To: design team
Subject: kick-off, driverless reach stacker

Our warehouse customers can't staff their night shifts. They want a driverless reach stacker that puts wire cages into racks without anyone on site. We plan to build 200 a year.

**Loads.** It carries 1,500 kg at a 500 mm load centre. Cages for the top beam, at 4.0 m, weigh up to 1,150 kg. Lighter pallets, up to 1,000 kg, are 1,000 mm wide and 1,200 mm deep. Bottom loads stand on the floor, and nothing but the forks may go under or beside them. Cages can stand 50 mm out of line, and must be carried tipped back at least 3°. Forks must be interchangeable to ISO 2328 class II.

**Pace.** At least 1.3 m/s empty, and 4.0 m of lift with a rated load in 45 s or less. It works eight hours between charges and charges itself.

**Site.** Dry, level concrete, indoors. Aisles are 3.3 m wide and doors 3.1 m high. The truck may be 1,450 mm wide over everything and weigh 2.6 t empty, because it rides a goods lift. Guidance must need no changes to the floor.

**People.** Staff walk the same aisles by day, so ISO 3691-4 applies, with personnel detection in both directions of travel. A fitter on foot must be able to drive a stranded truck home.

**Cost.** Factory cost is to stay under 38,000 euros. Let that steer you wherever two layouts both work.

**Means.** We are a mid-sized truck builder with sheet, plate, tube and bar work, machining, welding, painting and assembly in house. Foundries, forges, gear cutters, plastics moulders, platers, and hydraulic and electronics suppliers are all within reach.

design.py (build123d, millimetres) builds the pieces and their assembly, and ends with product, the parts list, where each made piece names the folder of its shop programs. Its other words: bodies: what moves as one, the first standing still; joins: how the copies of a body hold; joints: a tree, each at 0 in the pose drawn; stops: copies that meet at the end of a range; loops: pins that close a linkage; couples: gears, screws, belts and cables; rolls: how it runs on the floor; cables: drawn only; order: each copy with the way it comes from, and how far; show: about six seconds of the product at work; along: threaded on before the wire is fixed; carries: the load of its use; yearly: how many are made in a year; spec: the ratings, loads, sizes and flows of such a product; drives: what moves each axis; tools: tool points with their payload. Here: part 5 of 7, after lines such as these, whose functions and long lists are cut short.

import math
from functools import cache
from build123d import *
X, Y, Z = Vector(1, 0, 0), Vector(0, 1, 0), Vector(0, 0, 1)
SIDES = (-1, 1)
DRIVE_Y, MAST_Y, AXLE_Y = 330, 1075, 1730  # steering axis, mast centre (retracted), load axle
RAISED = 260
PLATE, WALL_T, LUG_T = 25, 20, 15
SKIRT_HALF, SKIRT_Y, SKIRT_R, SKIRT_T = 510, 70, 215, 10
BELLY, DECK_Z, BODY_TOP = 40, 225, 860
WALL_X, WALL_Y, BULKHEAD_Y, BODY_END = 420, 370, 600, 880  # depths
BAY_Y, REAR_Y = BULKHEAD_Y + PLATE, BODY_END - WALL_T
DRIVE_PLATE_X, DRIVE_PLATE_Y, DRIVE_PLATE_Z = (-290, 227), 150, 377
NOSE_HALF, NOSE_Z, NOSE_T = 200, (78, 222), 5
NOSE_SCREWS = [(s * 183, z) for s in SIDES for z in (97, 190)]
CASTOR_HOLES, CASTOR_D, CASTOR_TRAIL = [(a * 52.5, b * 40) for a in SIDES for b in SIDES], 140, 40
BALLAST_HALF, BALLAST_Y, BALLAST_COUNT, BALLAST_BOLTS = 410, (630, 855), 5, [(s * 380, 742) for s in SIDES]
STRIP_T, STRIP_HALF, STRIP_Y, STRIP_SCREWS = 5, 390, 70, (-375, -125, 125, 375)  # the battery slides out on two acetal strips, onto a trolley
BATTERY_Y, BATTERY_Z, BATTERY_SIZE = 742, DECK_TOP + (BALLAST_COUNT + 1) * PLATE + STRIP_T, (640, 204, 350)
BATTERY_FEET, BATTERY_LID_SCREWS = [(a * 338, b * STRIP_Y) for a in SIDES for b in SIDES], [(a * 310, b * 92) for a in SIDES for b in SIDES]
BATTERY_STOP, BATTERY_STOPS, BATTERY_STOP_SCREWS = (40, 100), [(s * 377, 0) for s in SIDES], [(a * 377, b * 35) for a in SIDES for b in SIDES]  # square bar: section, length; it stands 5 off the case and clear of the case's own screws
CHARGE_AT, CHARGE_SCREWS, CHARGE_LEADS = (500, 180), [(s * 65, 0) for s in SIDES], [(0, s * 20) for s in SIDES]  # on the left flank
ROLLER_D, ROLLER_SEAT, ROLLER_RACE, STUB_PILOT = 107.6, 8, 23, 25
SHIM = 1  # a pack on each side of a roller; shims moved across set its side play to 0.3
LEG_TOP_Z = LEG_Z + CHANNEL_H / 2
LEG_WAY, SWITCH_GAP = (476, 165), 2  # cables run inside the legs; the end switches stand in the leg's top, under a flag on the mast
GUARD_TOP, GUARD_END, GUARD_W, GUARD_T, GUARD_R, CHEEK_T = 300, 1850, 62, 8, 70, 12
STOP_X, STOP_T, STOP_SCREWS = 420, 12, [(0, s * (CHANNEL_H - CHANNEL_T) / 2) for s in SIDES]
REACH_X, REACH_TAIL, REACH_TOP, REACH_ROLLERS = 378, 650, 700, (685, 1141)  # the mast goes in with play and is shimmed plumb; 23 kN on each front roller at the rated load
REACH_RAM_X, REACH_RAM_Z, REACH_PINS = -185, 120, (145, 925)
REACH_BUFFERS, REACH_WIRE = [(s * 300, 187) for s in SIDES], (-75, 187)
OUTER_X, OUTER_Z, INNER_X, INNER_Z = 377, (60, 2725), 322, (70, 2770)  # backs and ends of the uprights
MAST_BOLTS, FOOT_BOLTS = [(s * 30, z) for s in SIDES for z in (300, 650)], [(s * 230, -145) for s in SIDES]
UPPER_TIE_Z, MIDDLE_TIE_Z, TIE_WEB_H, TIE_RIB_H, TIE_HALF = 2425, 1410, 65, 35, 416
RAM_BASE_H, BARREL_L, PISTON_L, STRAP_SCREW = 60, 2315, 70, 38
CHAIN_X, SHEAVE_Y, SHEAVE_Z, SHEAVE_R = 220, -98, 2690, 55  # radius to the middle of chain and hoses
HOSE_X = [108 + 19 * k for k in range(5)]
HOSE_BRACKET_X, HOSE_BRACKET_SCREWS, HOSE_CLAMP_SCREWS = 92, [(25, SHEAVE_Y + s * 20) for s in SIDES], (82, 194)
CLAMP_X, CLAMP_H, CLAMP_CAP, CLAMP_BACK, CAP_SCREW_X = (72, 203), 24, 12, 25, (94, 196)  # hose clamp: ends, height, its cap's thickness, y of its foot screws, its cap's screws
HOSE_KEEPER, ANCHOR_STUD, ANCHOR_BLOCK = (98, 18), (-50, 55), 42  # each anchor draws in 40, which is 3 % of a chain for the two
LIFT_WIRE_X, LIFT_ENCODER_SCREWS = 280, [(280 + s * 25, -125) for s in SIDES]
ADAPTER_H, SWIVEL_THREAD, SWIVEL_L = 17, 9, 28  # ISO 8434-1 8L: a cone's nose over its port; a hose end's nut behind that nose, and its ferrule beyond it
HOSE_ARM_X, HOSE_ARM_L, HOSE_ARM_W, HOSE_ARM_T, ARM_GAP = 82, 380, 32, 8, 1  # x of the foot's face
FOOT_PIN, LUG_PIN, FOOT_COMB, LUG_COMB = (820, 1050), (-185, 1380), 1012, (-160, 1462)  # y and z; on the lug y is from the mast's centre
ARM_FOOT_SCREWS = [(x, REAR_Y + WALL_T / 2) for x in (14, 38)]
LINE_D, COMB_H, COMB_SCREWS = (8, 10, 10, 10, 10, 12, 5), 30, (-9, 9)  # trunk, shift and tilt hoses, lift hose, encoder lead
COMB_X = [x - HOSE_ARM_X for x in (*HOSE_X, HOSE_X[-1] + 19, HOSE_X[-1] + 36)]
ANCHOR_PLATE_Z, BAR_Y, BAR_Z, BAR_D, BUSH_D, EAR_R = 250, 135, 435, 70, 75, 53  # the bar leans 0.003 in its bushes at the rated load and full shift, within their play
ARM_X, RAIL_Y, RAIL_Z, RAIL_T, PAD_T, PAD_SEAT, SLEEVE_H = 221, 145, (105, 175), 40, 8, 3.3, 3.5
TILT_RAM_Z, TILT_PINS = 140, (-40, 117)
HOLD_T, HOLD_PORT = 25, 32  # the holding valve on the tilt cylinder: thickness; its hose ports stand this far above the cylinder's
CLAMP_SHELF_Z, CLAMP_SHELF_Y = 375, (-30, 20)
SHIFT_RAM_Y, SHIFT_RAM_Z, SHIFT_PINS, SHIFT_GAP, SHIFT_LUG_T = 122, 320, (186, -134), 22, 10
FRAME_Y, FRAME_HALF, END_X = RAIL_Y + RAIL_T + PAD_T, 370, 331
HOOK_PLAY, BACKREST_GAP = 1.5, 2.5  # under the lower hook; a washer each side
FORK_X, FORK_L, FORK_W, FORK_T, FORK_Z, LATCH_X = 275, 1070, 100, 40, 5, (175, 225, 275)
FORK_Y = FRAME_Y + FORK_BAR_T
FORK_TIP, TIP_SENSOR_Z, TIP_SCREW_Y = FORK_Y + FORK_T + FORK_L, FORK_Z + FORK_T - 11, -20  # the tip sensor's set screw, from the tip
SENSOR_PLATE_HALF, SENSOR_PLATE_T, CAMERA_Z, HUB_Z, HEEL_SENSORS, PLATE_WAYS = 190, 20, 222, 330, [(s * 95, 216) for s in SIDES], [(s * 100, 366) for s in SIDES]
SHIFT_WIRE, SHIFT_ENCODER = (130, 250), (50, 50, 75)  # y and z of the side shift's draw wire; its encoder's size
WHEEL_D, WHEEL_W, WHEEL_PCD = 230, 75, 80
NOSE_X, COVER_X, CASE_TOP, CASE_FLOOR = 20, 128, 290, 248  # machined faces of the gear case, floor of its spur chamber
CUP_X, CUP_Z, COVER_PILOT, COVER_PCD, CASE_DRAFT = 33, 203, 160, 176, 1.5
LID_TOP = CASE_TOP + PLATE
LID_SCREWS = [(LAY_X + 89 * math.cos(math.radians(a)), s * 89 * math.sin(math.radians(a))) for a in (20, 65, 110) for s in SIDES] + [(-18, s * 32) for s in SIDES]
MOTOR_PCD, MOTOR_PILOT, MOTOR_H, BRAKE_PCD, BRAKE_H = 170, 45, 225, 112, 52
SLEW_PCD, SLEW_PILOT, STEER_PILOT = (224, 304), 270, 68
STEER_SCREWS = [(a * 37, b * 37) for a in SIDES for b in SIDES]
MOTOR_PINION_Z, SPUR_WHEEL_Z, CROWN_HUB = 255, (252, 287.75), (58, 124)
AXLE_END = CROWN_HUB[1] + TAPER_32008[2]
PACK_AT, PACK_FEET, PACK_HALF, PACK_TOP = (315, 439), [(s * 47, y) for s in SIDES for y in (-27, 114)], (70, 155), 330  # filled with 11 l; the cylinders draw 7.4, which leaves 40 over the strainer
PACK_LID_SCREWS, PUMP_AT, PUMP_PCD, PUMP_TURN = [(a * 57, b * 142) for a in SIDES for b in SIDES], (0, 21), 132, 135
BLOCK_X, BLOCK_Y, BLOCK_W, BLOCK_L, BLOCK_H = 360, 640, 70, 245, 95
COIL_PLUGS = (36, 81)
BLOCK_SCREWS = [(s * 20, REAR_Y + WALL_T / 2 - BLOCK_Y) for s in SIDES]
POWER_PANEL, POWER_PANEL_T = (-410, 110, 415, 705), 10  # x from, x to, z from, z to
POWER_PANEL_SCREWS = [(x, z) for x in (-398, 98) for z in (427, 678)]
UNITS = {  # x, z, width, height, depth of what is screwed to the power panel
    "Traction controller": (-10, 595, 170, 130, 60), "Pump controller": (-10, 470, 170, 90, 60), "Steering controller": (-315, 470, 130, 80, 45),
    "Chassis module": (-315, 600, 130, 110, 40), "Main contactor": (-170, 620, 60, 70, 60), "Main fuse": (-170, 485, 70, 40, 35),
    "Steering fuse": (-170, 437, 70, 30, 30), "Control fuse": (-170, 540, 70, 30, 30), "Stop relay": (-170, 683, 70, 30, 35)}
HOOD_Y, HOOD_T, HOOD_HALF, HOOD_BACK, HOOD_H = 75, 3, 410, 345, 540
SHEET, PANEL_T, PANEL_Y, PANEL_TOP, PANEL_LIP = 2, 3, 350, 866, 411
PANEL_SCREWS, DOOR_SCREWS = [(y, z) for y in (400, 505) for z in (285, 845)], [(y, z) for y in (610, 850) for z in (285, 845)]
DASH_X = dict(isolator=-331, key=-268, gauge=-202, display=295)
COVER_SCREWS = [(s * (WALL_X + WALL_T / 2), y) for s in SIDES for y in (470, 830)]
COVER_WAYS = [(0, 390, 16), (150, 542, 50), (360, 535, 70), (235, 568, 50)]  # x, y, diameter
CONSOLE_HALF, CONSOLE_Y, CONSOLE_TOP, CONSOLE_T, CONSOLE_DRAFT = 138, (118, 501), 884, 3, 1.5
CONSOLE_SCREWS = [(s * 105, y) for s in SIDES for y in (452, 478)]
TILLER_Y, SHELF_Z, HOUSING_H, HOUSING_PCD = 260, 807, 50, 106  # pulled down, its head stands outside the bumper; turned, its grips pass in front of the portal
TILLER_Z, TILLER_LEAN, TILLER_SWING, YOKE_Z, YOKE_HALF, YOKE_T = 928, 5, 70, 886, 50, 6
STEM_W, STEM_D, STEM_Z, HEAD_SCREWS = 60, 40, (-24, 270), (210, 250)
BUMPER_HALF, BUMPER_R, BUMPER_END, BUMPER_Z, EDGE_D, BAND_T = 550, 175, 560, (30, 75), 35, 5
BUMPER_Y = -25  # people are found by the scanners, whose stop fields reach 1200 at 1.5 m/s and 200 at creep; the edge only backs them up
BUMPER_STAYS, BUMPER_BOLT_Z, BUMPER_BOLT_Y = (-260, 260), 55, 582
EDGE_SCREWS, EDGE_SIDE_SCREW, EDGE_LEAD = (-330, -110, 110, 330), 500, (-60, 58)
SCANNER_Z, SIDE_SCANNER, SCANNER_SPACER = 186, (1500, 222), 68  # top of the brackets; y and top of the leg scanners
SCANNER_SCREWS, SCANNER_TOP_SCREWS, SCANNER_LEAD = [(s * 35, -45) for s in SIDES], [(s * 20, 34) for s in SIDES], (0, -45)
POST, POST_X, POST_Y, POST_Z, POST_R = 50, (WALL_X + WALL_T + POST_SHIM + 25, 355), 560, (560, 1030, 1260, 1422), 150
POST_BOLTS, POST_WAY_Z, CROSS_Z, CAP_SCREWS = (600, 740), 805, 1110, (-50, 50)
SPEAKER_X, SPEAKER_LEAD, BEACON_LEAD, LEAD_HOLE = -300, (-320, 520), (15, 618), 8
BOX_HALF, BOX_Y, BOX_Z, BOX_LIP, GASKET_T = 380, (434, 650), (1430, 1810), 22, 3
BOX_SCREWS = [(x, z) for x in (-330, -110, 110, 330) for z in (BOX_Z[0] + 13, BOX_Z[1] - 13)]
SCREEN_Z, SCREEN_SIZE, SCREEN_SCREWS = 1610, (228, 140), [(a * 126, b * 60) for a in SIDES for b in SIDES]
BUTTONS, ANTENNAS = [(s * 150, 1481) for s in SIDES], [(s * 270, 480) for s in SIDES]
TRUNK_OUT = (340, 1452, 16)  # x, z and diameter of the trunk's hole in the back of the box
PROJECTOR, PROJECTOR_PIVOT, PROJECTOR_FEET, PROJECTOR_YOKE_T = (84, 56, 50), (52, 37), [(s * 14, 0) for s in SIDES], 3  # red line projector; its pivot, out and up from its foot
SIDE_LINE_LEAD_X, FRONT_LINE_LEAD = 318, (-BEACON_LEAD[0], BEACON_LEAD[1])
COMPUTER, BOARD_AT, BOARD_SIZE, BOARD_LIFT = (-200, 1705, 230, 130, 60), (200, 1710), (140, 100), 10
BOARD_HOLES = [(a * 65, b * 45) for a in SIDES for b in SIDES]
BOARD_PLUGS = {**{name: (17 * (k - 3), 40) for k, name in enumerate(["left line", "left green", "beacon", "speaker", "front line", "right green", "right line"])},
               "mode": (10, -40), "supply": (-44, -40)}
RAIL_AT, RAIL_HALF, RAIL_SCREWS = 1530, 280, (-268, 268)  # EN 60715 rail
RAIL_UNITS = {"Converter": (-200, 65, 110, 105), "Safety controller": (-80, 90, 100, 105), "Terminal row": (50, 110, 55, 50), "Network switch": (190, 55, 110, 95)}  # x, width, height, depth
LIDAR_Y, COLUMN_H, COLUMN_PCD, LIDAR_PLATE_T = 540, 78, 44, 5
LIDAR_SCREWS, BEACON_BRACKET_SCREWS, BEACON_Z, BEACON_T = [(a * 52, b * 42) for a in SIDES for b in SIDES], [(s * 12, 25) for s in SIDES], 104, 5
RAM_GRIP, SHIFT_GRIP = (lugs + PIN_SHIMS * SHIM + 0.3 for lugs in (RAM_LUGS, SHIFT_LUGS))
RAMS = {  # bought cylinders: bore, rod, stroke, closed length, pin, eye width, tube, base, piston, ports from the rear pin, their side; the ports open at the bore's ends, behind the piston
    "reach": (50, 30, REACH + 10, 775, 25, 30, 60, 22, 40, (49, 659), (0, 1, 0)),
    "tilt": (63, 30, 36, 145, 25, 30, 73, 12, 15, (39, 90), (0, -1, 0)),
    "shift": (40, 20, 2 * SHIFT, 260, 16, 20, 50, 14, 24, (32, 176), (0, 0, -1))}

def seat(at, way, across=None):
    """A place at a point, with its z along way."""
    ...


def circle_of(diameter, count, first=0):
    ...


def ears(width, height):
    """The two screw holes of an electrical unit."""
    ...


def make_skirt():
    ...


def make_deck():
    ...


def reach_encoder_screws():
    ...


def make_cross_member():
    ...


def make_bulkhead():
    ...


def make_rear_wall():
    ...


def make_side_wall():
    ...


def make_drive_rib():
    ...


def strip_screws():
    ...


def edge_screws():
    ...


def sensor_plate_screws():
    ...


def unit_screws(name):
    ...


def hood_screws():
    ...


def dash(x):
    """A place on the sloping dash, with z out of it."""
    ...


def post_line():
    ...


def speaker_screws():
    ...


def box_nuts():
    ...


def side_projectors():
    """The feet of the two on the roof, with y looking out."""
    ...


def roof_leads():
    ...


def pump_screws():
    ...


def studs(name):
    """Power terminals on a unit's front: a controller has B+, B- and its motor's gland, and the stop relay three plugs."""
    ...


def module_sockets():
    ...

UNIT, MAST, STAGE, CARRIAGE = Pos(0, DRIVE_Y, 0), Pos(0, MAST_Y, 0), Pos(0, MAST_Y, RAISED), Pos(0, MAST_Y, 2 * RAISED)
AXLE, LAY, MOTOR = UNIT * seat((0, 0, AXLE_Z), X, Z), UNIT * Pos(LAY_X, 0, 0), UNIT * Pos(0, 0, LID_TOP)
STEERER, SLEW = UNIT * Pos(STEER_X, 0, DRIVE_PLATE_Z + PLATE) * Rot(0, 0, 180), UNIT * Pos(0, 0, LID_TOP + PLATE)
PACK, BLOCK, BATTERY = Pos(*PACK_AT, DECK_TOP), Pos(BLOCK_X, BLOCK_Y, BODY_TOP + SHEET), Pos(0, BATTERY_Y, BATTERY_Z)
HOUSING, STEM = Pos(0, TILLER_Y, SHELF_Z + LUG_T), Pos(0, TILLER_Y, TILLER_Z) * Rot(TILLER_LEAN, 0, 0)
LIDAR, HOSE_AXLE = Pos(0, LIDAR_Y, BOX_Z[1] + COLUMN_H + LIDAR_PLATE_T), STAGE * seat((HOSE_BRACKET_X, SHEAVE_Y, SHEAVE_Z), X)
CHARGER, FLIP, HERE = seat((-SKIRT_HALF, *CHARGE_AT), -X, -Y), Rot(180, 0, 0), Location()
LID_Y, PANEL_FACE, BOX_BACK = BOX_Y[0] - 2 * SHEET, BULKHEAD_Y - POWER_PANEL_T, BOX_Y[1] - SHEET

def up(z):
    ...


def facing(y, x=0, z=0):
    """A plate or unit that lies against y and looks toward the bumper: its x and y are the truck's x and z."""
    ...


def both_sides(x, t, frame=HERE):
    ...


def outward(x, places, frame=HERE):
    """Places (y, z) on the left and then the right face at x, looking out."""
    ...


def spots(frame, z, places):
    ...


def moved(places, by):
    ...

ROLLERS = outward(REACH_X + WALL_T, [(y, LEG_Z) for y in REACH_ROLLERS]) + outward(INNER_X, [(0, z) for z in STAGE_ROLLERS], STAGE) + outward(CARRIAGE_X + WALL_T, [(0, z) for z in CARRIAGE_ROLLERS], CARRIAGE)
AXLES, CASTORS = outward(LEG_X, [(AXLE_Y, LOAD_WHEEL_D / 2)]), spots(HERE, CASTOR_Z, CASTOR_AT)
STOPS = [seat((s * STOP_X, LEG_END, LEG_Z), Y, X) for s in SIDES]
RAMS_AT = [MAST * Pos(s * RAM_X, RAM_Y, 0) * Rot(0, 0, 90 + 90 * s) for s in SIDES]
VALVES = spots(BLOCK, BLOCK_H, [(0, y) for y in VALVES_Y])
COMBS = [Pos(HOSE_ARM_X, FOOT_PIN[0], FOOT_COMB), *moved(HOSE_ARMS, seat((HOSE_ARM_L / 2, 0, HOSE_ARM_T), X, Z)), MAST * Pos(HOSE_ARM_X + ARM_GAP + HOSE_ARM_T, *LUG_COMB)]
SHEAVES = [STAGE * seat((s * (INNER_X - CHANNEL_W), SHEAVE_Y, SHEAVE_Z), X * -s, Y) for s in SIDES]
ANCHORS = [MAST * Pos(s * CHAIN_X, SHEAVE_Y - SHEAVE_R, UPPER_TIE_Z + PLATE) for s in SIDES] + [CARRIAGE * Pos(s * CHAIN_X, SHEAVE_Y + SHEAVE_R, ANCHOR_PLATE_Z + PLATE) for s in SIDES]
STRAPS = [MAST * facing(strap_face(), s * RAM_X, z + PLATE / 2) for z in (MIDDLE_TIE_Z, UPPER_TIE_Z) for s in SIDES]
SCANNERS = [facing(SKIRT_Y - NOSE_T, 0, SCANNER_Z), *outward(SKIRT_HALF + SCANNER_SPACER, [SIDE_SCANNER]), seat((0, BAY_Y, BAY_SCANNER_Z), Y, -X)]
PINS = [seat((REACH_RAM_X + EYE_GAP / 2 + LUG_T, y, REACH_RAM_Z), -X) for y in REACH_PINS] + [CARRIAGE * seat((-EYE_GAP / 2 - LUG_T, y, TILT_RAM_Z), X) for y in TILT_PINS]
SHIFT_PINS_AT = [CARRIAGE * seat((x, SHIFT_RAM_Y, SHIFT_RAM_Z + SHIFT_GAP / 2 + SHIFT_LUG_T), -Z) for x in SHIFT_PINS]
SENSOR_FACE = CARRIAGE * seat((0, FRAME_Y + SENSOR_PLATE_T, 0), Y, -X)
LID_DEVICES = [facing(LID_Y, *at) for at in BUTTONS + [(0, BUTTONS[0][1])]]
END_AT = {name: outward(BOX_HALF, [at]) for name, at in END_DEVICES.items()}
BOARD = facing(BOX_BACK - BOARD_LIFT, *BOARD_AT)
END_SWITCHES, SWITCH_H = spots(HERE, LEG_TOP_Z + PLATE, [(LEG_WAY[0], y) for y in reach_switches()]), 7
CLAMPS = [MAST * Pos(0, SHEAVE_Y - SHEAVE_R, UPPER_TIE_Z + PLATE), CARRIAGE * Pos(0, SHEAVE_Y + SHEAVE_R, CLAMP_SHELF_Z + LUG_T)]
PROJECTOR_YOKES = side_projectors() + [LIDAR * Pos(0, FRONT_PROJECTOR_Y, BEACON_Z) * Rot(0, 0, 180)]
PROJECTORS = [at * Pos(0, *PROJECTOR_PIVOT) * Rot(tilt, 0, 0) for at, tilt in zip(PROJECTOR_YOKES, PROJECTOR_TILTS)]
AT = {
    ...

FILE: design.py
    "Cable bush": moved(outward(WALL_X, [(POST_Y, POST_WAY_Z)]), FLIP) + [Pos(s * POST_X[1], POST_Y, BOX_Z[0] + SHEET) for s in SIDES] + [Pos(0, LIDAR_Y, BOX_Z[1] - SHEET - LIDAR_PLATE_T) * FLIP],

    "Lead grommet": [Pos(*SPEAKER_LEAD, BOX_Z[0] + SHEET), *spots(HERE, BOX_Z[1], roof_leads())],
    "Speaker": [facing(POST_Y - POST / 2 + 5, SPEAKER_X, CROSS_Z)],
    "Box shell": [HERE], "Box end": both_sides(BOX_HALF - SHEET, SHEET), "Box gasket": [facing(BOX_Y[0])], "Box lid": [facing(BOX_Y[0] - SHEET)],
    "Clinch nut": [Pos(s * POST_X[1], POST_Y + y, BOX_Z[0] + SHEET) for s in SIDES for y in CAP_SCREWS],
    "Small clinch nut": moved(spots(HERE, BODY_TOP, CONSOLE_SCREWS), FLIP) + [seat((x, BOX_Y[1], z), Y) for x, z in box_nuts()]
    + [at * FLIP for foot in side_projectors() for at in spots(foot, -SHEET, PROJECTOR_FEET)],
    "Lid clinch nut": [seat((x, BOX_Y[0] + SHEET, z), Y) for x, z in BOX_SCREWS], "Lid spacer": spots(facing(BOX_Y[0]), 0, BOX_SCREWS), "Roof doubler": [Pos(0, LIDAR_Y, BOX_Z[1] - SHEET - LIDAR_PLATE_T)],
    "Screen body": [facing(LID_Y + SHEET, 0, SCREEN_Z)], "Screen glass": [facing(LID_Y + SHEET, 0, SCREEN_Z)],
    "Button collar": LID_DEVICES[:2], "Button cap": LID_DEVICES[:2], "Mode switch": LID_DEVICES[2:],
    "Stop collar": END_AT["stop"], "Stop mushroom": END_AT["stop"], "Green lamp": END_AT["lamp"], "Antenna": spots(HERE, BOX_Z[1], ANTENNAS),
    "Projector yoke": PROJECTOR_YOKES, "Line projector": PROJECTORS, "Projector lens": PROJECTORS,
    "Computer": [facing(BOX_BACK, *COMPUTER[:2])], "IO board": [BOARD], "Board standoff": spots(BOARD, -BOARD_LIFT - SHEET, BOARD_HOLES),
    "DIN rail": [facing(BOX_BACK, 0, RAIL_AT)], **{name: [facing(BOX_BACK, RAIL_UNITS[name][0], RAIL_AT)] for name in RAIL_UNITS},
    "Lidar column": [Pos(0, LIDAR_Y, BOX_Z[1])], "Lidar plate": [LIDAR * up(-LIDAR_PLATE_T)], "Navigation lidar": [LIDAR], "Beacon bracket": [LIDAR], "Beacon lamp": [LIDAR * up(BEACON_Z)],
}
AT["Ring nut"] = moved([at for name in ("Key switch", "Battery gauge", "Dash display", "Button collar", "Mode switch", "Stop collar", "Green lamp", "Antenna") for at in AT[name]], up(-SHEET) * FLIP) \
    + [LIDAR * up(BEACON_Z - BEACON_T) * FLIP, *AT["Isolator"]]

AT["Sensor nut"] = [UNIT * seat((DRIVE_PLATE_X[1] - LUG_T, 0, CASE_TOP + PLATE / 2), -X), *END_SWITCHES, *spots(SENSOR_FACE, 0, HEEL_SENSORS)]
GROMMETS = {f"Grommet {hole}": hole for *_, hole in COVER_WAYS}
AT.update({name: spots(HERE, BODY_TOP + SHEET, [(x, y) for x, y, d in COVER_WAYS if d == hole]) for name, hole in GROMMETS.items()})
AT[f"Grommet {TRUNK_OUT[2]}"].append(seat((TRUNK_OUT[0], BOX_Y[1], TRUNK_OUT[1]), Y))

CIRCLIPS = {  # DIN 471: shaft, groove, thickness, lug, back; places
    "Circlip 14": ((14, 13.4, 1, 3.5, 2.1), [UNIT * up(MOTOR_PINION_Z) * FLIP]),
    "Circlip 16": ((16, 15.2, 1, 3.7, 2.2), moved(SHIFT_PINS_AT, up(SHIFT_GRIP + 0.1)) + moved(AT["Tiller pin"], up(2 * YOKE_HALF + 0.4))),
    "Circlip 20": ((20, 19, 1.2, 4, 2.6), moved(AT["Steering pinion"], FLIP)),
    "Circlip 25": ((25, 23.9, 1.2, 4.4, 3), moved(PINS, up(RAM_GRIP + 0.1)) + [HOSE_AXLE * up(101.6), HOUSING * up(2) * FLIP]),
    "Circlip 35": ((35, 33, 1.5, 5.6, 3.9), moved(SHEAVES, up(63.5))),
    "Circlip 40": ((40, 37.5, 1.75, 6, 4.4), [AXLE * up(AXLE_END)]),
    "Circlip 45": ((45, 42.5, 1.75, 6.7, 4.7), moved(ROLLERS, up(ROLLER_SEAT + ROLLER_RACE + SHIM)))}
FASTENERS = {  # standard, thread, length; places
    "Ballast bolt": (("ISO4017", 16, 170), moved(spots(HERE, DECK_Z, BALLAST_BOLTS), FLIP)),
    "Battery screw": (("ISO4762", 10, 25), spots(BATTERY, 6, BATTERY_FEET)),
    "Strip screw": (("ISO10642", 5, 12), spots(BATTERY, -0.4, strip_screws())),
    "Battery stop screw": (("ISO4762", 8, 55), spots(BATTERY, BATTERY_STOP[0] - STRIP_T, BATTERY_STOP_SCREWS)),
    "Stop screw": (("ISO4762", 8, 25), [at for stop in STOPS for at in spots(stop, STOP_T, STOP_SCREWS)]),
    "Castor screw": (("ISO4762", 10, 30), [at * FLIP for castor in CASTORS for at in spots(castor, -8, CASTOR_HOLES)]),
    "Stay screw": (("ISO4762", 10, 30), [seat((x, SKIRT_Y + SKIRT_T, BUMPER_BOLT_Z), Y) for x in BUMPER_STAYS]),
    "Bumper bolt": (("ISO4017", 10, 16), outward(SKIRT_HALF + BAND_T, [(BUMPER_BOLT_Y, BUMPER_BOLT_Z)])),
    "Edge screw": (("ISO10642", 5, 12), moved(edge_screws(), up(-0.1))),
    "Nose screw": (("ISO7380", 8, 16), spots(facing(SKIRT_Y), NOSE_T, NOSE_SCREWS)),
    "Front bracket screw": (("ISO4762", 5, 8), [at for scanner in SCANNERS[::3] for at in spots(scanner, PANEL_T, SCANNER_SCREWS)]),
    "Side bracket screw": (("ISO4762", 5, 80), [at for scanner in SCANNERS[1:3] for at in spots(scanner, PANEL_T, SCANNER_SCREWS)]),
    "Scanner screw": (("ISO7380", 4, 10), [scanner * seat((x, 0, z), Y) for scanner in SCANNERS for x, z in SCANNER_TOP_SCREWS]),
    "Charger screw": (("ISO4762", 6, 16), spots(CHARGER, 6, CHARGE_SCREWS)),
    "Cover bolt": (("ISO4762", 8, 25), spots(AXLE, COVER_X + 12, circle_of(COVER_PCD, 8, 22.5))),
    "Wheel bolt": (("ISO4017", 12, 25), moved(spots(AXLE, -8, circle_of(WHEEL_PCD, 5)), FLIP)),
    "Case screw": (("ISO4762", 10, 30), spots(UNIT, LID_TOP - 11, LID_SCREWS)),
    "Ring screw": (("ISO4762", 10, 70), spots(SLEW, 24, circle_of(SLEW_PCD[0], 8, 22.5))),
    "Slewing bolt": (("ISO4762", 12, 45), spots(UNIT, DRIVE_PLATE_Z + PLATE, circle_of(SLEW_PCD[1], 8, 22.5))),
    "Motor screw": (("ISO4762", 8, 30), spots(MOTOR, 15, circle_of(MOTOR_PCD, 4, 45))),
    "Brake screw": (("ISO4762", 6, 65), spots(MOTOR, MOTOR_H + BRAKE_H, circle_of(BRAKE_PCD, 3, 90))),
    "Encoder screw": (("ISO4762", 4, 10), spots(MOTOR, MOTOR_H + BRAKE_H + 3, circle_of(74, 2))),
    "Steering screw": (("ISO4762", 6, 25), spots(STEERER, 10, STEER_SCREWS)),
    "Reach encoder screw": (("ISO4762", 5, 12), spots(facing(BULKHEAD_Y), 4, reach_encoder_screws())),
    "Mast bolt": (("ISO4017", 16, 35), outward(REACH_X + WALL_T, MAST_BOLTS, MAST)),
    "Foot bolt": (("ISO4762", 20, 50), spots(MAST, LEG_TOP_Z + PLATE, FOOT_BOLTS)),
    "Strap screw": (("ISO4762", 8, 20), [at for strap in STRAPS for at in spots(strap, GUARD_T, [(-STRAP_SCREW, 0), (STRAP_SCREW, 0)])]),
    "Rod screw": (("ISO4017", 16, 50), moved(RAMS_AT, up(INNER_Z[1] + RAISED + PLATE))),
    "Tee screw": (("ISO4762", 8, 25), moved(AT["Lift tee"], Pos(0, -22, 10))),
    "Clamp screw": (("ISO4762", 6, 40), [at for clamp in CLAMPS for at in spots(clamp, CLAMP_H, [(x, CLAMP_BACK) for x in HOSE_CLAMP_SCREWS])]),
    "Clamp cap screw": (("ISO4762", 6, 25), [clamp * seat((x, -CLAMP_CAP, CLAMP_H / 2), -Y) for clamp in CLAMPS for x in CAP_SCREW_X]),
    "Lift encoder screw": (("ISO4762", 6, 35), spots(MAST, UPPER_TIE_Z + PLATE, LIFT_ENCODER_SCREWS)),
    "Hose bracket screw": (("ISO4762", 10, 25), moved(spots(STAGE, INNER_Z[1] - GUARD_T, HOSE_BRACKET_SCREWS), FLIP)),
    "Arm foot screw": (("ISO4762", 8, 25), spots(HERE, BODY_TOP + SHEET + HOSE_ARM_T, ARM_FOOT_SCREWS)),
    "Comb screw": (("ISO4762", 5, 20), [at * seat((-HOSE_ARM_T, 0, z), -X) for at in COMBS for z in COMB_SCREWS]),
    "Bar screw": (("ISO4762", 10, 35), spots(CARRIAGE, BAR_Z + EAR_R, [(s * (ARM_X + PLATE / 2), BAR_Y) for s in SIDES])),
    "Pad screw": (("ISO7380", 6, 12), moved(AT["Pad sleeve"], up(SLEEVE_H))),
    "Backrest bolt": (("ISO4017", 12, 30), moved(AT["Backrest washer"], up(BACKREST_GAP + SKIRT_T))),
    "Camera screw": (("ISO4762", 5, 12), spots(SENSOR_FACE, 4, sensor_plate_screws())),
    "Shift encoder screw": (("ISO4762", 5, 12), spots(AT["Shift encoder"][0], 4, ears(*SHIFT_ENCODER[:2]))),
    "Tank screw": (("ISO4762", 8, 40), moved(spots(PACK, -PLATE, PACK_FEET), FLIP)),
    "Pack screw": (("ISO4762", 6, 35), spots(PACK, PACK_TOP + 24, PACK_LID_SCREWS)),
    "Pump screw": (("ISO4762", 8, 25), spots(PACK, PACK_TOP + 36, pump_screws())),
    "Battery lid screw": (("ISO7380", 6, 16), spots(BATTERY, BATTERY_SIZE[2] + 4, BATTERY_LID_SCREWS)),
    "Block screw": (("ISO4762", 8, 110), spots(BLOCK, BLOCK_H, BLOCK_SCREWS)),
    "Power panel screw": (("ISO4762", 6, 20), spots(facing(BULKHEAD_Y), POWER_PANEL_T, POWER_PANEL_SCREWS)),
    "Unit screw": (("ISO4762", 5, 12), spots(facing(PANEL_FACE), 4, [at for name in UNITS for at in unit_screws(name)])),
    "Hood screw": (("ISO7380", 6, 16), [AT["Hood"][0] * seat(at, -Y) * up(HOOD_T + 1.5) for at in hood_screws()]),
    "Top cover screw": (("ISO7380", 5, 12), spots(HERE, BODY_TOP + SHEET, COVER_SCREWS)),
    "Console screw": (("ISO7380", 5, 25), spots(HERE, CONSOLE_TOP - 4, CONSOLE_SCREWS)),
    "Panel screw": (("ISO7380", 6, 16), outward(WALL_X + WALL_T + PANEL_T, PANEL_SCREWS + DOOR_SCREWS)),
    "Housing screw": (("ISO4762", 8, 25), spots(HOUSING, 10, circle_of(HOUSING_PCD, 4, 45))),
    "Sensor screw": (("ISO4762", 4, 12), spots(AT["Tiller sensor"][0], 4, circle_of(60, 2))),
    "Neck screw": (("ISO7380", 5, 16), [STEM * seat((0, 28, z), Y) for z in HEAD_SCREWS]),
    "Post bolt": (("ISO4762", 10, 70), outward(POST_X[0] + POST / 2, [(POST_Y, z) for z in POST_BOLTS])),
    "Speaker screw": (("ISO4762", 5, 10), [facing(POST_Y - POST / 2 + 1, x, CROSS_Z + z) for x, z in speaker_screws()]),
    "Cap screw": (("ISO4762", 6, 16), moved(AT["Clinch nut"], up(POST_Z[3] - BOX_Z[0] - SHEET) * FLIP)),
    "Lid screw": (("ISO7380", 4, 10), spots(facing(LID_Y), 0, BOX_SCREWS)),
    "Screen screw": (("ISO7380", 4, 10), spots(facing(LID_Y, 0, SCREEN_Z), 0, SCREEN_SCREWS)),
    "Computer screw": (("ISO4762", 5, 10), spots(AT["Computer"][0], 4, ears(*COMPUTER[2:4]))),
    "Rail screw": (("ISO7380", 5, 6), spots(AT["DIN rail"][0], 1, [(x, 0) for x in RAIL_SCREWS])),
    "Board screw": (("ISO4762", 3, 6), spots(BOARD, 1.6, BOARD_HOLES)),
    "Column screw": (("ISO4762", 5, 16), moved(spots(AT["Roof doubler"][0], 0, circle_of(COLUMN_PCD, 3, 90)), FLIP) + spots(LIDAR, 0, circle_of(COLUMN_PCD, 3, 90))),
    "Lidar screw": (("ISO4762", 5, 12), moved(spots(LIDAR, -LIDAR_PLATE_T, LIDAR_SCREWS), FLIP) + [LIDAR * seat((x, 55 + BEACON_T, z), Y) for x, z in BEACON_BRACKET_SCREWS]),
    "Projector foot screw": (("ISO4762", 5, 10), [at for yoke in PROJECTOR_YOKES for at in spots(yoke, PROJECTOR_YOKE_T, PROJECTOR_FEET)]),
    "Projector clamp screw": (("ISO4762", 6, 12), [at for lamp in PROJECTORS for at in outward(PROJECTOR[0] / 2 + PROJECTOR_YOKE_T, [(0, 0)], lamp)]),
}
SCREWS = {name: sizes for name, (sizes, _) in FASTENERS.items()}
AT.update({name: places for name, (_, places) in {**CIRCLIPS, **FASTENERS}.items()})
AT["Hood washer"] = moved(AT["Hood screw"], up(-1.5))


# Supply rails
#   24 V power: battery, 180 Ah, 540 A for 10 s -> 250 A fuse -> isolator -> contactor -> traction and pump controllers, on 50 mm2 (d 12); 400 A with all three drives at their peak
#   24 V steering: behind the contactor -> 50 A fuse -> steering controller, on 10 mm2 (d 7)
#   24 V control: behind the isolator -> 15 A fuse -> chassis module, which the key switch turns on -> left post -> converter
#   24 V clean: converter, 10 A -> fused terminal row -> computer, network switch, safety controller, screen, lidar, IO board
#   charging: side contacts, 100 A -> the battery's protection board, on 25 mm2 (d 10); that board keeps them dead until it sees the charger's voltage
#   the frame carries no current: each return runs back to the battery
# Consumers, their drivers and cables
#   traction motor, 80 A rated and 200 A peak: traction controller, 3 x 25 mm2; its brake (1.7 A): the controller's plug, through two contacts of the stop relay (d 5)
#   its safety encoder: one output to the controller's plug, the other to the safety controller's speed monitor (left post, d 5)
#   steering motor, 21 A rated and 42 A peak: steering controller, 3 x 4 mm2 (d 9); its encoder: the controller's plug (d 5)
#   pump motor, 160 A: pump controller, 2 x 35 mm2; eight valve coils, 0.75 A each: outputs of the chassis module
#   four scanners, contact edge, end and home switches, reach and lift encoders, pressure sensor, tiller, dash: sockets of the chassis module (d 5), which is on the computer's CAN (right post, d 5)
#   load camera, fork and heel sensors, and shift encoder: sensor hub, whose Ethernet trunk (d 8) runs from the network switch out of the back of the box and down behind the right post, over the hose arm and with the hoses over the sheave
#   lamps, three line projectors (0.25 A each), speaker, the mode switch's signal contact: IO board (d 4), on the computer's second CAN port; antennas, lidar: network switch
#   four stop buttons: two channels of the safety controller; scanners and contact edge reach it by the stop cable (right post, d 5)
#   its first relay feeds the contactor's coil (left post, d 5), and the drives lose their supply; its second feeds the valve outputs through the stop cable
#   its third feeds the stop relay (left post, d 5), which breaks both brake leads and both torque-off inputs of the traction controller, so the truck stops even if the contactor welds
#   the contactor's mirror contact and the stop relay's break contact return in those cables: if either has not dropped out, the truck does not start again
#   the safety controller alone picks the scanners' fields, by the stop cable: from the encoder's speed and direction, and from the mode switch's two safety contacts (d 4), which mute them at walking pace only
# Oil: tank -> pump and relief valve -> gallery P -> valves -> cylinders -> valves -> gallery T -> return filter; the lift sinks under its own weight
# Seat valves hold the load: the lift valve, and for the tilt the holding valve on its cylinder, which is set to 170 bar against the rated load's 105
# The pressure sensor weighs the load: above 110 % of the rating (126 bar; the relief is at 160) lift and reach are cut.
# It also finds slack chains: if the carriage lands while lowering, the pressure falls from 24 bar to 7 and the lift valve shuts
RUBBER, RED_LEAD = "black rubber", "red rubber"


def cable(d, *runs, finish=RUBBER):
    """Each run is a body and the corners that the cable follows on it; between runs it hangs free."""
    radius, through = 3.6 * d, []
    for body, *corners in runs:
        corners = [Vector(c) for c in corners]
        ways = [(b - a).normalized() for a, b in zip(corners, corners[1:])]
        marks = [(corners[0], ways[0])]
        for p, a, b in zip(corners[1:], ways, ways[1:]):
            half = math.radians(a.get_angle(b)) / 2
            back, middle = radius * math.tan(half), p + (b - a).normalized() * radius * (1 / math.cos(half) - 1)
            marks += [(p - a * back, a), *([(middle, (a + b).normalized())] if half > 0.4 else []), (p + b * back, b)]
        marks.append((corners[-1], ways[-1]))
        through += [[body, [round(v, 2) for v in p], [round(v, 4) for v in way]] for k, (p, way) in enumerate(marks) if k == 0 or (p - marks[k - 1][0]).length > 0.5]
    return {"d": d, "finish": finish, "through": through}


def fixed(d, *corners, finish=RUBBER):
    return cable(d, ("chassis", *corners), finish=finish)


def inside(frame, *points):
    return [(frame * Pos(*p)).position for p in points]


def lead(at, z, length):
    """A cable's end at z on a place's axis, and its first corner."""
    return inside(at, (0, 0, z), (0, 0, z + length))


def front(x, y, z, lane):
    """An end that looks toward the bumper, and its first corner in the plane y = lane."""
    return [Vector(x, y, z), Vector(x, lane, z)]


def terminal(name, k, lane):
    return front(*inside(AT[name][0] * up(12), studs(name)[k])[0], lane)


def plug(name, x, lane):
    return front(*inside(AT[name][0], (x, UNITS[name][3] / 2 - 15, UNITS[name][4] + 12))[0], lane)


def socket(row, column, lane, z=None):
    """A socket of the chassis module; the cable leaves it to the lane and runs up or down to z."""
    end, corner = front(*inside(AT["Chassis module"][0] * up(12), module_sockets()[6 * row + column])[0], lane)
    return [end, corner] + ([Vector(corner.X, lane, z)] if z else [])


def link(d, start, end, *between, finish=RUBBER):
    return fixed(d, *start, *between, *end[::-1], finish=finish)


def battery(x, lane):
    return front(x, BATTERY_Y, BATTERY_Z + 398, lane)


def isolator(x, length):
    return lead(dash(DASH_X["isolator"] + x), -72, -length)


POWER_CABLES = [
    link(12, battery(-200, 478), terminal("Main fuse", 0, 478), finish=RED_LEAD),
    link(12, terminal("Main fuse", 1, 430), isolator(14, 80), (-149, 430, 690), finish=RED_LEAD),
    link(12, isolator(-14, 60), terminal("Main contactor", 0, 455), (-345, 455, 650), finish=RED_LEAD),
    link(12, terminal("Main contactor", 1, 474), terminal("Traction controller", 0, 474), finish=RED_LEAD),
    link(12, terminal("Traction controller", 0, 470), terminal("Pump controller", 0, 470), finish=RED_LEAD),
    link(12, battery(-175, 560), terminal("Traction controller", 2, 470), (-110, 500, 680), (46, 470, 690)),
    link(12, terminal("Traction controller", 2, 470), terminal("Pump controller", 2, 470)),
    link(7, terminal("Pump controller", 0, 455), terminal("Steering fuse", 1, 455), finish=RED_LEAD), link(7, terminal("Steering fuse", 0, 455), terminal("Steering controller", 2, 455), finish=RED_LEAD),
    link(7, terminal("Pump controller", 2, 440), terminal("Steering controller", 0, 440), (46, 440, 416), (-358, 440, 416)),
    link(6, isolator(0, 35), terminal("Control fuse", 1, 500), finish=RED_LEAD), link(6, terminal("Control fuse", 0, 510), socket(2, 5, 510), finish=RED_LEAD),
    link(6, terminal("Steering controller", 0, 505), socket(0, 0, 505)),
    *[fixed(10, *battery(x, 505), (lane, 505, 720), (lane, 505, 260), (lane, CHARGE_AT[0], at.position.Z), lead(at, -36, 1)[0], finish=colour)
      for x, lane, at, colour in zip((-275, -250), (-388, -400), AT["Charging contact"], (RUBBER, RED_LEAD))]]

MOTOR_CABLES = [
    cable(16, ("steering", *inside(MOTOR, (0, -90, 190), (0, -90, 300))), ("chassis", (-10, 345, 722), (-10, 455, 722), *terminal("Traction controller", 1, 455)[::-1])),
    cable(5, ("steering", *lead(AT["Motor encoder"][0], 32, 8)), ("chassis", (12, 390, 680), (12, 440, 680), *plug("Traction controller", 18, 490)[::-1])),
    cable(5, ("steering", *inside(MOTOR, (0, -50, MOTOR_H + BRAKE_H), (0, -50, MOTOR_H + BRAKE_H + 45))), ("chassis", (-30, 370, 690), (-30, 440, 690), *terminal("Stop relay", 1, 485)[::-1])),
    link(5, terminal("Stop relay", 2, 522), plug("Traction controller", -18, 498), (-125, 522, 655), (-70, 498, 645)),
    link(16, terminal("Pump controller", 1, 452), inside(AT["Pump motor"][0], (-30, -62, 122), (-145, -62, 122)), (170, 452, 470)),
    link(9, terminal("Steering controller", 1, 430), inside(STEERER, (0, -30, 125), (0, -85, 125))),
    link(5, plug("Steering controller", 12, 420), inside(STEERER, (0, -27.5, 230), (0, -60, 230)))]

LANE_Z, UNDER_Z = 836, 196  # harness levels under the top cover and under the deck


def under_deck(row, column, lane, x, y, z=UNDER_Z):
    """From a socket down through the deck's left hole."""
    return [*socket(row, column, lane, 520), (x, y, 420), (x, y, z)]


def leg(side, dx, dz):
    return [(side * LEG_WAY[0] + dx, y, LEG_WAY[1] + dz) for y in (565, 680)]


def up_post(side, dy, start, dz=0):
    """Through the side wall and up a post into the box, dy beside the middle of the way and dz above it."""
    y = POST_Y + dy
    return [*start, (side * (POST_X[0] + 12 - dz), y, POST_WAY_Z + dz), *[(side * (x - dz), y, z) for x, z in post_line()[1:3]], (side * (POST_X[1] - dz), y, BOX_Z[0] + 120)]


def left_post(x, dy, dz, *start):
    """From the power panel up to the side wall's hole at x, and on into the box."""
    return up_post(-1, dy, [*start, (x, POST_Y + dy, 745), (x, POST_Y + dy, POST_WAY_Z + dz)], dz)


def to_right_post(dy, lane):
    """Behind the pump's hoses."""
    return [(290, POST_Y + lane, POST_WAY_Z), (372, POST_Y + lane, POST_WAY_Z), (400, POST_Y + dy, POST_WAY_Z)]


def computer(x, lane):
    return inside(AT["Computer"][0], (x, -COMPUTER[3] / 2, 25), (x, -COMPUTER[3] / 2 - 32, 25)) + [Vector(COMPUTER[0] + x, lane, COMPUTER[1] - COMPUTER[3] / 2 - 32)]


def rail_unit(name, x, z, lane):
    return front(RAIL_UNITS[name][0] + x, BOX_BACK - RAIL_UNITS[name][3], RAIL_AT + z, lane)


CHASSIS_CABLES = [
    link(5, socket(0, 5, 512), plug("Steering controller", -12, 512)), link(5, socket(2, 4, 496), plug("Traction controller", 0, 485), (-220, 496, 680)),
    link(5, plug("Traction controller", 8, 497), plug("Pump controller", 12, 497), (25, 497, 595)),
    link(5, socket(3, 2, 508, 720), lead(AT["Key switch"][0], -18, -50)), link(5, lead(AT["Key switch"][0], -18, -25), lead(AT["Battery gauge"][0], -18, -25)),
    link(5, socket(3, 4, 514, LANE_Z), lead(AT["Dash display"][0], -18, -30), (200, 505, LANE_Z)),
    link(5, socket(2, 3, 490, 745), [(-12, TILLER_Y + 19.5, SHELF_Z - 9), (-12, 490, SHELF_Z - 9)], (-60, 490, 745)),
    fixed(5, *under_deck(0, 1, 515, -362, 505), (-235, 505, UNDER_Z), (-235, 102, UNDER_Z), (0, 102, SCANNER_Z + SCANNER_LEAD[1]), (0, SKIRT_Y - NOSE_T - 6.5, SCANNER_Z + SCANNER_LEAD[1])),
    fixed(5, *under_deck(0, 2, 515, -368, 498), (-243, 498, UNDER_Z), (-243, 96, UNDER_Z), (EDGE_LEAD[0], 108, UNDER_Z - 10), (EDGE_LEAD[0], 108, EDGE_LEAD[1]), (EDGE_LEAD[0], BUMPER_Y + EDGE_D, EDGE_LEAD[1])),
    fixed(5, *under_deck(0, 3, 515, -360, 518), (REACH_WIRE[0], 505, UNDER_Z), *inside(AT["Reach encoder"][0], (0, -10, 95), (0, -10, 55))),
    fixed(5, *under_deck(0, 4, 515, -372, 509, 188), (0, 509, 188), *inside(SCANNERS[3], (*SCANNER_LEAD, 509 - BAY_Y), (*SCANNER_LEAD, 6.5))),
    fixed(5, *under_deck(1, 0, 498, -385, 535, LEG_WAY[1]), (-LEG_WAY[0], 535, LEG_WAY[1]), (-LEG_WAY[0], 700, LEG_WAY[1]), *inside(SCANNERS[1], (*SCANNER_LEAD, -102), (*SCANNER_LEAD, 6.5))),
    fixed(5, *under_deck(1, 1, 498, -375, 526, 205), (LEG_WAY[0] - 4, 526, 205), *leg(1, -4, 4), *inside(SCANNERS[2], (*SCANNER_LEAD, -104), (*SCANNER_LEAD, 6.5))),
    *[fixed(5, *under_deck(1, 2 + k, 498, -368 + 8 * k, 512, 205 - 6 * k), (LEG_WAY[0] + 4, 512, 205 - 6 * k), *leg(1, 4, 3 - 7 * k), *lead(at, -35, -29 - 7 * k)[::-1])
      for k, at in enumerate(AT["Inductive switch"][:0:-1])],
    fixed(4, *under_deck(1, 4, 498, -330, 522, 314), (120, 528, 314), (241, 515, 314), *lead(AT["Inductive switch"][0], -35, -15)[::-1]),
    cable(6, ("tiller", *inside(STEM, (25, 28, 200), (25, 36, 200))), ("chassis", (*COVER_WAYS[0][:2], 885), (*COVER_WAYS[0][:2], 755), *socket(2, 2, 492, 755)[::-1])),
    link(10, left_post(-335, 4.5, 0, *socket(3, 0, 500, 700)), rail_unit("Converter", -15, 20, 490), (-300, 490, 1600)),
    link(5, left_post(-302, -7, 0, *inside(AT["Main contactor"][0], (0, 24, 60), (0, 24, 85)), (-225, 505, 695)), rail_unit("Safety controller", -12, 28, 480), (-300, 480, 1585)),
    link(5, left_post(-314, -3.5, -6.3, *terminal("Stop relay", 0, 520), (-245, 522, 678)), rail_unit("Safety controller", -30, 3, 490), (-355, 490, 1570), (-250, 478, 1520)),
    cable(5, ("steering", *inside(AT["Motor encoder"][0], (0, 14, 32), (0, 14, 40))),
          ("chassis", *left_post(-290, -3.5, 6.3, (-8, 395, 668), (-40, 450, 668), (-90, 460, 720), (-230, 520, 730)), (-300, 470, 1570), *rail_unit("Safety controller", -15, 3, 480)[::-1])),
    link(5, up_post(1, -7, socket(3, 1, 505, LANE_Z + 10) + [(190, 490, LANE_Z + 10), *to_right_post(-7, 8)]), computer(-40, 490), (300, 490, 1608)),
    link(5, up_post(1, -2, socket(3, 5, 512, LANE_Z + 4) + [(190, 498, LANE_Z + 4), *to_right_post(-2, 14)]), rail_unit("Safety controller", 12, 28, 482), (300, 482, 1590))]

VALVE_PLUGS = [inside(at, (32, 0, z), (60, 0, z)) for k, at in enumerate(VALVES) for z in COIL_PLUGS[::(-1) ** k]]


def through_cover(column, k):
    """From the chassis module along under the top cover and up through its rearmost hole."""
    x, y = COVER_WAYS[3][0] + 9 * (k - 1), COVER_WAYS[3][1] + 9 * (k - 1)
    return [*socket(*column, LANE_Z - 3 * k), (-130, y, LANE_Z - 3 * k), (x, y, LANE_Z - 3 * k)], x, y


def over_sheave(before, x, after):
    """Joins two lengths of a hose or chain by the half turn that it makes on the inner stage."""
    turn = [["stage", [x, MAST_Y + SHEAVE_Y - SHEAVE_R * math.cos(a), RAISED + SHEAVE_Z + SHEAVE_R * math.sin(a)], [0, math.sin(a), math.cos(a)]] for a in map(math.radians, range(0, 181, 30))]
    return {**before, "through": before["through"] + turn + after["through"]}


BACK_STRAND, FRONT_STRAND = SHEAVE_Y - SHEAVE_R, SHEAVE_Y + SHEAVE_R


def in_comb(n, k):
    """Where line k enters and leaves comb n."""
    return inside(COMBS[n], (COMB_X[k], 0, -COMB_H / 2), (COMB_X[k], 0, COMB_H / 2))


def over_arm(k, start):
    """The runs of line k from the body up through the foot's comb and along both links of the hose arm."""
    top = in_comb(0, k)[1]
    return [("chassis", *start, (top.X, top.Y, Vector(start[-1]).Z), top), ("lower hose arm", *in_comb(1, k)), ("upper hose arm", *in_comb(2, k))]


def onto_mast(k):
    return [in_comb(3, k)[0], in_comb(3, k)[1] + Z * 40]


def up_mast(k, start, *end):
    """Over the hose arm, up through the upper tie and its clamp, over the hose sheave and down to the carriage's clamp; it is drawn 1 % tight between the two."""
    d, x = LINE_D[k], HOSE_X[k]
    rise = ("reach", *onto_mast(k), *inside(MAST, (x, BACK_STRAND, UPPER_TIE_Z - 100), (x, BACK_STRAND, UPPER_TIE_Z + PLATE + CLAMP_H)))
    return over_sheave(cable(d, *over_arm(k, start), rise), x, cable(d, *end))


def fitting(n, length, name="Hose fitting"):
    return lead(AT[name][n - 1], SWIVEL_L, length)


def behind(n, k):
    """From the valve block round the back of the other lines."""
    return [*fitting(n, 20), Vector(HOSE_X[k] + 65, FOOT_PIN[0] + 32, fitting(n, 1)[0].Z)]


def on_carriage(*points):
    return inside(CARRIAGE, *points)


def from_clamp(k, *points):
    """Line k down through the carriage's clamp, and on by points."""
    return ("carriage", *on_carriage((HOSE_X[k], FRONT_STRAND, CLAMP_SHELF_Z + LUG_T + CLAMP_H), *points))

SHIFT_PORT_X = [SHIFT_PINS[0] - port for port in RAMS["shift"][9]]
HOSES = [  # thermoplastic, SAE 100R7, 210 bar: DN5 is 10 across, the lift hose DN6 and 12
    link(10, fitting(7, 45), fitting(9, 60)[:1]), link(10, fitting(8, 75), fitting(10, 60)[:1]),
    cable(10, ("chassis", *fitting(1, 122), (158, 548, 899), (158, 548, 172), (90, 520, 172), (-237, 520, 172), (-237, 600, REACH_RAM_Z), (-237, 700, REACH_RAM_Z)), ("reach barrel", *inside(AT["Hose banjo"][1], (45, 0, 10), (35, 0, 10)))),
    cable(10, ("chassis", *fitting(2, 138), (142, 537, 931), (142, 537, 184), (-237, 533, 184), (-237, 440, REACH_RAM_Z), (-237, 300, REACH_RAM_Z)), ("reach barrel", *inside(AT["Hose banjo"][0], (45, 0, 10), (35, 0, 10)))),
    cable(LINE_D[5], *over_arm(5, fitting(1, 28, "Lift hose fitting")), ("reach", *inside(MAST, (HOSE_ARM_X + COMB_X[5], -160, 1200), (HOSE_ARM_X + COMB_X[5], -160, 620)), *fitting(2, 100, "Lift hose fitting")[::-1])),
    *[cable(10, ("reach", *fitting(n + 6, 60), *fitting(n, 45)[::-1])) for n in (11, 12)],
    *[up_mast(k, fitting(k, 20), from_clamp(k, (x, FRONT_STRAND, 225), (x, y, TILT_RAM_Z + HOLD_PORT), (128, y, TILT_RAM_Z + HOLD_PORT)), ("tilt barrel", *fitting(k + 10, 3)[::-1]))
      for k, x, y in zip((3, 4), HOSE_X[3:], (TILT_PINS[0] + port for port in RAMS["tilt"][9]))],
    up_mast(2, behind(5, 2), from_clamp(2, (HOSE_X[2], FRONT_STRAND, SHIFT_RAM_Z), (SHIFT_PORT_X[0], -5, SHIFT_RAM_Z)), ("tilt frame", *fitting(15, 5)[::-1])),
    up_mast(1, behind(6, 1), from_clamp(1, (HOSE_X[1], FRONT_STRAND, SHIFT_RAM_Z), (SHIFT_PORT_X[1], FRONT_STRAND, SHIFT_RAM_Z), (SHIFT_PORT_X[1], -5, SHIFT_RAM_Z)), ("tilt frame", *fitting(16, 5)[::-1]))]

CHAIN_END = ANCHOR_STUD[1] + ANCHOR_BLOCK
CHAINS = [over_sheave(cable(16, ("reach", *lead(ANCHORS[k], CHAIN_END, 10)), finish="blackened steel"), s * CHAIN_X, cable(16, ("carriage", *lead(ANCHORS[k + 2], CHAIN_END, 10)[::-1]))) for k, s in enumerate(SIDES)]
DRAW_WIRES = [cable(1.5, ("chassis", (REACH_WIRE[0], BULKHEAD_Y, REACH_WIRE[1]), (REACH_WIRE[0], BULKHEAD_Y + 10, REACH_WIRE[1])), ("reach", *lead(AT["Wire eye"][0], 20.5, 2)[::-1]), finish="steel"),
              cable(1.5, ("reach", *lead(AT["Lift encoder"][0], 0, 30)), ("stage", *lead(AT["Wire eye"][1], 20.5, 2)[::-1]), finish="steel"),
              cable(1.5, ("fork frame", *on_carriage((-SHIFT_ENCODER[0] / 2, *SHIFT_WIRE), (-SHIFT_ENCODER[0], *SHIFT_WIRE))), ("tilt frame", *lead(AT["Wire eye"][2], 20.5, 2)[::-1]), finish="steel")]


def hub(side, z, length):
    return on_carriage((side * 60, FRAME_Y + 30, HUB_Z + z), (side * (60 + length), FRAME_Y + 30, HUB_Z + z))


def fork_lead(side, sensor):
    x, y, end = side * (FORK_X - FORK_W / 2 + 3.5), FORK_Y + 20, lead(sensor, -35, -28)
    return cable(4, ("fork frame", *end, (x, end[1].Y, end[1].Z), *on_carriage((x, y + 20, TIP_SENSOR_Z), (x, y, FORK_Z + FORK_T + 9), (x, y, 285)), *hub(side, -12, 40)[::-1]))


def heel_lead(side, sensor):
    x = side * (PLATE_WAYS[1][0] - 7)
    return cable(4, ("fork frame", *lead(sensor, -35, -16), *on_carriage((x, FRAME_Y - 16, 240), (x, FRAME_Y - 16, PLATE_WAYS[1][1]), (x, FRAME_Y + 36, PLATE_WAYS[1][1]), (x, FRAME_Y + 36, HUB_Z + 2), (side * 60, FRAME_Y + 36, HUB_Z + 2))))


VALVE_WAY, PRESSURE_WAY, ENCODER_WAY = (through_cover(at, k) for k, at in enumerate([(3, 3, 516), (2, 0, 500), (2, 1, 500)]))
TRUNK_HOLE = AT[f"Grommet {TRUNK_OUT[2]}"][-1]
TRUNK_WAY = [*rail_unit("Network switch", 12, 25, 505), (300, 505, 1500), *lead(TRUNK_HOLE, -70, 115), (452, 695, 1425), (452, 630, 1215), (395, 597, 1150), (300, 597, 1075), (200, 640, 990), (HOSE_X[0], 720, 955)]
MAST_CABLES = [
    link(6, VALVE_WAY[0], VALVE_PLUGS[0], (*VALVE_WAY[1:], 993), (420, 600, 993)), *[link(5, a, b) for a, b in zip(VALVE_PLUGS, VALVE_PLUGS[1:])],
    link(5, PRESSURE_WAY[0], inside(AT["Pressure sensor"][0], (0, -16, 34), (0, -105, 34)), (*PRESSURE_WAY[1:], 950), (410, 595, 950)),
    up_mast(0, TRUNK_WAY, from_clamp(0, (HOSE_X[0], FRONT_STRAND, 355), (HOSE_X[0], 25, 355)),
            ("fork frame", *on_carriage((104, FRAME_Y - 10, PLATE_WAYS[1][1]), (104, FRAME_Y + 50, PLATE_WAYS[1][1]), (60, FRAME_Y + 40, HUB_Z + 14)))),
    cable(LINE_D[6], *over_arm(6, [*ENCODER_WAY[0], (*ENCODER_WAY[1:], 960), (HOSE_ARM_X + COMB_X[6], 720, 960)]), ("reach", *onto_mast(6), *inside(AT["Lift encoder"][0], (0, 0, -215), (0, 0, -145)))),
    cable(4, ("fork frame", *on_carriage((0, FRAME_Y + 28, HUB_Z - 25), (0, FRAME_Y + 28, CAMERA_Z + 28)))),
    cable(4, ("fork frame", *on_carriage((SHIFT_ENCODER[0] / 2, FRAME_Y - 18, SHIFT_WIRE[1]), (100, FRAME_Y - 18, SHIFT_WIRE[1]), (100, FRAME_Y - 18, PLATE_WAYS[1][1] - 7), (100, FRAME_Y + 36, PLATE_WAYS[1][1] - 7),
                                         (60, FRAME_Y + 40, HUB_Z + 6)))),
    *[fork_lead(s, at) for s, at in zip(SIDES, AT["Fork sensor"])], *[heel_lead(s, at) for s, at in zip(SIDES[::-1], AT["Heel sensor"])]]


def board(name, lane):
    return front(*inside(BOARD, (*BOARD_PLUGS[name], 1.6))[0], lane)


def neck(at, length=30):
    return lead(at, -18, -length)


def projector_lead(at):
    return inside(at, (0, -PROJECTOR[1] / 2, 15), (0, -PROJECTOR[1] / 2 - 20, 15))


def row(k, lane):
    return rail_unit("Terminal row", 14 * k - 42, 0, lane)


BOX_CABLES = [
    link(6, rail_unit("Converter", 15, -25, 505), row(0, 505), finish=RED_LEAD), link(5, row(1, 515), rail_unit("Safety controller", 30, 25, 515)), link(5, row(2, 530), computer(80, 530)),
    link(5, row(3, 535), front(0, LID_Y + 40, SCREEN_Z + 30, 535)), link(5, row(4, 525), board("supply", 525)), link(5, row(6, 520), rail_unit("Network switch", -15, -25, 520)),
    link(5, rail_unit("Converter", 15, 25, 515), rail_unit("Safety controller", -30, 25, 515)), link(6, computer(40, 510), rail_unit("Network switch", -15, 30, 510)), link(6, computer(0, 505), front(-90, LID_Y + 40, SCREEN_Z + 60, 505)),
    link(6, rail_unit("Network switch", 0, 5, 500), lead(LIDAR, 7, -170)), link(4, row(5, 528), inside(LIDAR, (7, 0, 7), (7, 0, -150))),
    *[link(4, neck(at), rail_unit("Network switch", 8 * s, 40, 490)) for s, at in zip(SIDES, AT["Antenna"])],
    *[link(5, neck(at), rail_unit("Safety controller", 20 * s, -25, 495)) for s, at in zip(SIDES, AT["Stop collar"])],
    *[link(4, neck(at), board(f"{side} green", 525)) for side, at in zip(("left", "right"), AT["Green lamp"])],
    *[link(4, projector_lead(at), board(f"{side} line", 555), (*hole, BOX_Z[1] + 28), (*hole, BOX_Z[1] - 50)) for side, at, hole in zip(("left", "right"), PROJECTORS, roof_leads()[2:])],
    link(4, projector_lead(PROJECTORS[2]), board("front line", 492), *inside(LIDAR, *[(x, y, BEACON_Z + z) for x, y, z in ((-36, -40, 11), (-50, 0, 6))]), (*FRONT_LINE_LEAD, LIDAR.position.Z + BEACON_Z + 6), (*FRONT_LINE_LEAD, 1760)),
    *[link(5, neck(at, 42), rail_unit("Safety controller", 7 * s, -25, 505)) for s, at in zip(SIDES, LID_DEVICES)], link(4, neck(LID_DEVICES[2], 42), board("mode", 500)),
    link(4, neck(LID_DEVICES[2], 30), rail_unit("Safety controller", 15, 3, 485)),
    link(4, computer(-80, 540), board("supply", 540)),
    link(4, [(*SPEAKER_LEAD, CROSS_Z + 58), (*SPEAKER_LEAD, 1700)], board("speaker", 515)),
    link(4, inside(LIDAR, (6, 9, BEACON_Z - 14), (45, 78, BEACON_Z - 14)), board("beacon", 570), (*BEACON_LEAD, 1870), (*BEACON_LEAD, 1770))]
CABLES = POWER_CABLES + MOTOR_CABLES + CHASSIS_CABLES + HOSES + CHAINS + DRAW_WIRES + MAST_CABLES + BOX_CABLES


def copies(piece, places):
    return [at * piece for at in places]


if __name__ == "__main__":
    assembly = Compound(children=[
        *copies(make_skirt(), AT["Skirt"]),  # Skirt
        *copies(make_deck(), AT["Deck"]),  # Deck
        *copies(make_cross_member(), AT["Cross member"]),  # Cross member
        *copies(make_bulkhead(), AT["Bulkhead"]),  # Bulkhead
        *copies(make_rear_wall(), AT["Rear wall"]),  # Rear wall
        *copies(make_side_wall(), AT["Side wall"]),  # Side wall
        *copies(make_drive_rib(), AT["Drive rib"]),  # Drive rib
